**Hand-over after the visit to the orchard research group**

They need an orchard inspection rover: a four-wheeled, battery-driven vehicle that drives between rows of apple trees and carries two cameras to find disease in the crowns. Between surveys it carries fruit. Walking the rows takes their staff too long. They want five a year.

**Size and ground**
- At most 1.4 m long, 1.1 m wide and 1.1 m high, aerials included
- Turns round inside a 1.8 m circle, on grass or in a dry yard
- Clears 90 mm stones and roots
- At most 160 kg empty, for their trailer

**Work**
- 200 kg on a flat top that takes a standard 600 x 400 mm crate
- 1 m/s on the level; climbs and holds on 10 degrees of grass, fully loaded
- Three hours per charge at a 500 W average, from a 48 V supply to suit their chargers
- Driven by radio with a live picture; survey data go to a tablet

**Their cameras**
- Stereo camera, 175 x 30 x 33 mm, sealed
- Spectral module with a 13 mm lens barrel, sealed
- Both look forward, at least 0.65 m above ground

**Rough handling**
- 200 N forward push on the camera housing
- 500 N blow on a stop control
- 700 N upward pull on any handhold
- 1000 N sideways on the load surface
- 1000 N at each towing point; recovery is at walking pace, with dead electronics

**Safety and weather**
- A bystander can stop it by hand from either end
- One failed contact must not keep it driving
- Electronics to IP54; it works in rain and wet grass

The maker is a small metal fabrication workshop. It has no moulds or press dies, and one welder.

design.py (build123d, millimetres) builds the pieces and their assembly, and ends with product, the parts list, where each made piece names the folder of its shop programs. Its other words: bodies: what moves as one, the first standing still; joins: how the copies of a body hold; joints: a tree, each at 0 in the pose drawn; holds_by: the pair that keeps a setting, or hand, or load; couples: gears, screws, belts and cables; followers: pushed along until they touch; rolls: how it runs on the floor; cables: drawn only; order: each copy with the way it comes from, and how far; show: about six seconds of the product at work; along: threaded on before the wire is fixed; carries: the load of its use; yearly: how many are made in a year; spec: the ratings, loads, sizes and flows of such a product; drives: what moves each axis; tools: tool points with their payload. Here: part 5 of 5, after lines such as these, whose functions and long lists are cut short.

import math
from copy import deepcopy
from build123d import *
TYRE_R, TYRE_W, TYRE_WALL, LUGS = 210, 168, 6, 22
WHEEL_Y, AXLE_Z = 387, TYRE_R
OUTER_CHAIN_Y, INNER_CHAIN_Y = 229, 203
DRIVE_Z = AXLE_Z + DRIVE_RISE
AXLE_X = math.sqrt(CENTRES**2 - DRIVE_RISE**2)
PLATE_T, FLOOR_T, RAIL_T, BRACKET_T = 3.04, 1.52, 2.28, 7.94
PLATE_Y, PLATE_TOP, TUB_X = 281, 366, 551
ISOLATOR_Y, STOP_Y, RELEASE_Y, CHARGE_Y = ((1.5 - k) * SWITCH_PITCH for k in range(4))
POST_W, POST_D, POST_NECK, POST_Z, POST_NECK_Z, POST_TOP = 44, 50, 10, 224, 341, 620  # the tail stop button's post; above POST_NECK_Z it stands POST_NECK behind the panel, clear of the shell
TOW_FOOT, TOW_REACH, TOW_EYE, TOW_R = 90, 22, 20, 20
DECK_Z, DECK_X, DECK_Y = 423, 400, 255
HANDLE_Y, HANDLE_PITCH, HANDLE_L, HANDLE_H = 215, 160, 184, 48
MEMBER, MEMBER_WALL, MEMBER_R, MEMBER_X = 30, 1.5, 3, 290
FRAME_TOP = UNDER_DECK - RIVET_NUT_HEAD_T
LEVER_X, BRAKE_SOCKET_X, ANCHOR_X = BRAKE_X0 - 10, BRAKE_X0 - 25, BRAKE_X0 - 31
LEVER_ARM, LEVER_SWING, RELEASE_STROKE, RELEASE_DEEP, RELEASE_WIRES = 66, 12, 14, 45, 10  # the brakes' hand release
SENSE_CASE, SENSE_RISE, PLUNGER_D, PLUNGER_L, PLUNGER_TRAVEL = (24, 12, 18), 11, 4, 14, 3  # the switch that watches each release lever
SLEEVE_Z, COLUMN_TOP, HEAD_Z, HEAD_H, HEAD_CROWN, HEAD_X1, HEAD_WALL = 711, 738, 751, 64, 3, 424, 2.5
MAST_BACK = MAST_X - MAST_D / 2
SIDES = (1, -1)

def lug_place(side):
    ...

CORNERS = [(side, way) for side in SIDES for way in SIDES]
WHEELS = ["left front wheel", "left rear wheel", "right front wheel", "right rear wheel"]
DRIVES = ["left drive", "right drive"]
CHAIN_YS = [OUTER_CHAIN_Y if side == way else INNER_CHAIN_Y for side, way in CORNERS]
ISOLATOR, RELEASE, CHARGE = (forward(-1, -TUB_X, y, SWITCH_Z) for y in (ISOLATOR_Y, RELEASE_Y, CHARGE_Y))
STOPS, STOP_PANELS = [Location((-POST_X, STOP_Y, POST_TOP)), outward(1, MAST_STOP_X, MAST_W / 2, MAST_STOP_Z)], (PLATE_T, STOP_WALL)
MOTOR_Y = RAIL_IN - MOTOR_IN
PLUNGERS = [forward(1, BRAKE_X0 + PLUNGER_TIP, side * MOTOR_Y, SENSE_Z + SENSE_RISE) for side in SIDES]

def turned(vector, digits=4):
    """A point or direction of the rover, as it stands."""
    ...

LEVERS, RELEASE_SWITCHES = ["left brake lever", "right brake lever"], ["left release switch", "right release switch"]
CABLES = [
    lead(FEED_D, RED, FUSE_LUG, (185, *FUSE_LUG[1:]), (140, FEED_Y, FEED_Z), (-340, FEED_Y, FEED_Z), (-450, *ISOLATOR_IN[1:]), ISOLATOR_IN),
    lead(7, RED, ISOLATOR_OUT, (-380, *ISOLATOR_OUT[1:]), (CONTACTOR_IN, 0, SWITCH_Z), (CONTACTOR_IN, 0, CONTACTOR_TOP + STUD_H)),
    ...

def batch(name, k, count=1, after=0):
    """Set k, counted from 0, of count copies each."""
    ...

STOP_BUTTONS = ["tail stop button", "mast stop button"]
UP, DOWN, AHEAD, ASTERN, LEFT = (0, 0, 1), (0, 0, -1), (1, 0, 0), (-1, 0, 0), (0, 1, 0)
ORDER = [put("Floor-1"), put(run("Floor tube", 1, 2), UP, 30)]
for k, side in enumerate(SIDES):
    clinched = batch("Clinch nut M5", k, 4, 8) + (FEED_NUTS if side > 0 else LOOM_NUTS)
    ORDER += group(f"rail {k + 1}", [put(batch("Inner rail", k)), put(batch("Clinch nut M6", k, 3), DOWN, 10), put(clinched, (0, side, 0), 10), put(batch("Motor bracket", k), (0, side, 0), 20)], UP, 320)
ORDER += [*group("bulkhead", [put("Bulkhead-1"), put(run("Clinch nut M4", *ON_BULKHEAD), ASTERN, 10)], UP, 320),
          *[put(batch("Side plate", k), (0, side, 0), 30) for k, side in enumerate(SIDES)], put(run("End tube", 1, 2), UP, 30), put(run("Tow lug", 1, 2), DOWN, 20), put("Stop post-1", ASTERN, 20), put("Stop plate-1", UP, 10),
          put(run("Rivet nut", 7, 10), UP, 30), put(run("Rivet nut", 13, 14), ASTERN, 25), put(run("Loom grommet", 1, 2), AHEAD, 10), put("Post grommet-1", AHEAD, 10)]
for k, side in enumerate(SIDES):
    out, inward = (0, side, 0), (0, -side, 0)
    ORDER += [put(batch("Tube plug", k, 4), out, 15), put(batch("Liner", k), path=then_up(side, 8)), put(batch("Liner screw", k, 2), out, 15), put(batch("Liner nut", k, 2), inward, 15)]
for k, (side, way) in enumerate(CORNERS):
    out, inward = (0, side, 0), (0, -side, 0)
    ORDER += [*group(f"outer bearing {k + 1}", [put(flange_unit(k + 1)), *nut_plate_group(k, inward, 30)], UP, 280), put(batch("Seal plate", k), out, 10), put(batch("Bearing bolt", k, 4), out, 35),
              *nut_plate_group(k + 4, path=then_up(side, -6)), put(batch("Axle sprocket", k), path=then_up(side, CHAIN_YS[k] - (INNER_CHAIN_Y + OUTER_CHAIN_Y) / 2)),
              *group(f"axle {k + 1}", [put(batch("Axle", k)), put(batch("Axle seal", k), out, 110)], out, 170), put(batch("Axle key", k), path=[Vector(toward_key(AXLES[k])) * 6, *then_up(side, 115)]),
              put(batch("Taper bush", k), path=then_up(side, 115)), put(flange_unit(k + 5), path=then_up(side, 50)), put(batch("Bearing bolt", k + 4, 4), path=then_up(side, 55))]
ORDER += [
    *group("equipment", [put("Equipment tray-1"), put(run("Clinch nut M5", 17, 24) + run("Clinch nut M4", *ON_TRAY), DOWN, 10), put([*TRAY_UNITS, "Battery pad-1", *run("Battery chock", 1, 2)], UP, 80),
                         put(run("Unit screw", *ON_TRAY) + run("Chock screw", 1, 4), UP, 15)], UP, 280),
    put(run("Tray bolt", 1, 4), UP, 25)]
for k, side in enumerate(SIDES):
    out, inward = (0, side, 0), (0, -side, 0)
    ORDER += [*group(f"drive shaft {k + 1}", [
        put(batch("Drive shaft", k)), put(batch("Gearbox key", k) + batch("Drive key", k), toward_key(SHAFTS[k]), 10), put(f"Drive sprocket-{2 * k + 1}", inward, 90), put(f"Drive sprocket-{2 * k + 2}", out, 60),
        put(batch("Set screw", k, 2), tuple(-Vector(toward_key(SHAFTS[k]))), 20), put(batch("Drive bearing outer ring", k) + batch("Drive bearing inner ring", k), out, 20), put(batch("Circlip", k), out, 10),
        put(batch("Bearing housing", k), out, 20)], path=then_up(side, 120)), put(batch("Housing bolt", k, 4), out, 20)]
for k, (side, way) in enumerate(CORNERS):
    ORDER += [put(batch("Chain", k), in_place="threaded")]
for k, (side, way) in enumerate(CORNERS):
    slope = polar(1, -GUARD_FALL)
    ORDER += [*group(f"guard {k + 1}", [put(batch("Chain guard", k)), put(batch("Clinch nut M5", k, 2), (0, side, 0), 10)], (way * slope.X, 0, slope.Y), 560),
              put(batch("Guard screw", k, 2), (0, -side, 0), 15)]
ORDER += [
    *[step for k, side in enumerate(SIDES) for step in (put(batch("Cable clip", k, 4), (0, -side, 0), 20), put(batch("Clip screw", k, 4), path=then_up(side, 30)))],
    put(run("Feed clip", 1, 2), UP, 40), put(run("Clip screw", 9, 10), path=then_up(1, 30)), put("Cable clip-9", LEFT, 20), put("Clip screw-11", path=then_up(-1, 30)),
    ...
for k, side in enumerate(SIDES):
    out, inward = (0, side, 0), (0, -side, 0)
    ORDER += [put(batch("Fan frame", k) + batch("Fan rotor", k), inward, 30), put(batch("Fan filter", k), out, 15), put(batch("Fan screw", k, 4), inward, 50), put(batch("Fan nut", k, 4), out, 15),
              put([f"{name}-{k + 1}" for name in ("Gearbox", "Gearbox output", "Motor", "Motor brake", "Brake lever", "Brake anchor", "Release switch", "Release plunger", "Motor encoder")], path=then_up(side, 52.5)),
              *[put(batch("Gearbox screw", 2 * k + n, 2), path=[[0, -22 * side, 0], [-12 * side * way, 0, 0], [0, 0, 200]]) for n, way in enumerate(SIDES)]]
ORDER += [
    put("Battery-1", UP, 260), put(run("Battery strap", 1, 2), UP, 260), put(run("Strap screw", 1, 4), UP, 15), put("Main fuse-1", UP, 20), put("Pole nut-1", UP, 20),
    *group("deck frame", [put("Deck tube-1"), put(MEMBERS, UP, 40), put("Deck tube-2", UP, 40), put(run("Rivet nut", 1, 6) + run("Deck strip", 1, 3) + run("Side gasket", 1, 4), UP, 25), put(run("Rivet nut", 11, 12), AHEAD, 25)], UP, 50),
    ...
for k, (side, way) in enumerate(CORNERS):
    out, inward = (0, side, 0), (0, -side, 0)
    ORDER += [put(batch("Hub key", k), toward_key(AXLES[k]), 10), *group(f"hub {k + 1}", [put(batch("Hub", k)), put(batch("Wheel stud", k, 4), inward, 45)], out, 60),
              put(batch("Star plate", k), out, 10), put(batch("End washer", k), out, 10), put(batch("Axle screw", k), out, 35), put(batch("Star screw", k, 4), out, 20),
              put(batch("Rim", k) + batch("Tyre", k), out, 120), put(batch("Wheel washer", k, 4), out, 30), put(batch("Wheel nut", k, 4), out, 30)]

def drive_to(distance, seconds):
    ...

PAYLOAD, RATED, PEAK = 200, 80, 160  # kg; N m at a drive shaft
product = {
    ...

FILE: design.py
    "joints": [*[{"name": name, "type": "hinge", "on": "frame", "moves": name, "at": turned((0, side * OUTER_CHAIN_Y, DRIVE_Z)), "axis": turned(LEFT)} for name, side in zip(DRIVES, SIDES)],
               *[{"name": name, "type": "hinge", "on": "frame", "moves": name, "at": turned((way * AXLE_X, side * WHEEL_Y, AXLE_Z)), "axis": turned(LEFT)} for name, (side, way) in zip(WHEELS, CORNERS)],
               {"name": "isolator", "type": "hinge", "on": "frame", "moves": "isolator key", "at": turned(ISOLATOR.position), "axis": turned(AHEAD), "range": [-90, 0], "holds_by": ["Isolator key-1", "Isolator-1"]},
               *[{"name": name, "type": "slide", "on": "frame", "moves": name, "at": turned(place.position), "axis": turned(-Plane(place).z_dir), "range": [0, 5], "holds_by": batch("Stop button head", k) + batch("Stop button", k)}
                 for k, (name, place) in enumerate(zip(STOP_BUTTONS, STOPS))],
               {"name": "brake release", "type": "slide", "on": "frame", "moves": "brake release", "at": turned(RELEASE.position), "axis": turned(ASTERN), "range": [0, RELEASE_STROKE], "holds_by": ["Release handle-1", "Release bush-1"]},
               *[{"name": name, "type": "hinge", "on": "frame", "moves": name, "at": turned((LEVER_X, side * MOTOR_Y, DRIVE_Z)), "axis": turned(LEFT), "range": [-LEVER_SWING, 0]} for name, side in zip(LEVERS, SIDES)],
               *[{"name": name, "type": "slide", "on": "frame", "moves": name, "at": turned(place.position), "axis": turned(ASTERN), "range": [0, PLUNGER_TRAVEL]} for name, place in zip(RELEASE_SWITCHES, PLUNGERS)]],
    "followers": [{"joint": name, "between": batch("Release plunger", k) + batch("Brake lever", k), "toward": 1} for k, name in enumerate(RELEASE_SWITCHES)],
    "couples": [*[{"follows": name, "drive": DRIVES[k // 2], "between": [f"Axle sprocket-{k + 1}", f"Drive sprocket-{k // 2 * 2 + 1 + (y == OUTER_CHAIN_Y)}"], "belt": f"Chain-{k + 1}"}
                  for k, (name, y) in enumerate(zip(WHEELS, CHAIN_YS))],
                *[{"follows": name, "drive": "brake release", "ratio": -LEVER_SWING / RELEASE_STROKE, "cable": True} for name in LEVERS]],
    # The motors give 1.6 N m rated and 3.2 at the drivers' limit, through 60:1 at 85%; the chains double it at 95%.
    # They give it up to 3000 rpm (0.55 m/s), and run on to 5500 rpm (1 m/s) at falling torque, as the drivers limit the supply's current.
    # No field is weakened: at 1 m/s their EMF is 40 V, under the battery's, so a stop at full speed charges nothing. The rover may be towed at that speed;
    # the EMF reaches 56 V only at 1.4 m/s, where the chopper holds it, as it does when the motors brake into a full battery.
    "drives": [{"joint": name, "by": [f"Gearbox-{k + 1}", f"Gearbox output-{k + 1}"], "rated": RATED, "peak": PEAK, "speed": 550, "brake": True} for k, name in enumerate(DRIVES)],
    "rolls": {"along": turned(AHEAD), "wheels": [[name, f"Tyre-{k + 1}"] for k, name in enumerate(WHEELS)]},
    "tools": [{"on": "Shell-1", "at": [0, 0, DECK_Z], "payload_kg": PAYLOAD}],
    "carries": [{"on": ["Shell-1"], "newtons": 10 * PAYLOAD}],
    "cables": CABLES,
    "order": ORDER,
    "show": [drive_to(1300, 3), drive_to(1300, 1), drive_to(0, 3)],
    "spec": {"size": [round(2 * (AXLE_X + TYRE_R)), 2 * WHEEL_Y + TYRE_W, None], "grams": 120000, "volts": 48, "watts": 500, "run_hours": 3, "ip": 54,
             "loads": [*[{"joint": name, "newton_metres": PEAK} for name in DRIVES],
                       {"on": "Mast head-1", "newtons": 200, "way": turned(AHEAD), "at": turned((MAST_BACK, 0, HEAD_Z + 20))},
                       {"on": "Mast head-1", "newtons": 500, "way": turned((0, -1, 0)), "at": turned(STOPS[1].position)},
                       {"on": "Stop post-1", "newtons": 500, "way": turned(AHEAD), "at": turned((-TUB_X - POST_D, STOP_Y, POST_TOP - 10))},
                       {"on": "Handle-1", "newtons": 700, "way": list(UP), "at": turned((0, HANDLE_Y, DECK_Z + HANDLE_H))},
                       {"on": "Front member-1", "newtons": 1000, "way": turned(LEFT), "at": turned((MEMBER_X, 0, FRAME_TOP))},
                       {"on": "Tow lug-1", "newtons": 1000, "way": turned(ASTERN), "at": turned((lug_place(1) * Pos(0, TOW_REACH, PLATE_T / 2)).position)}]}}
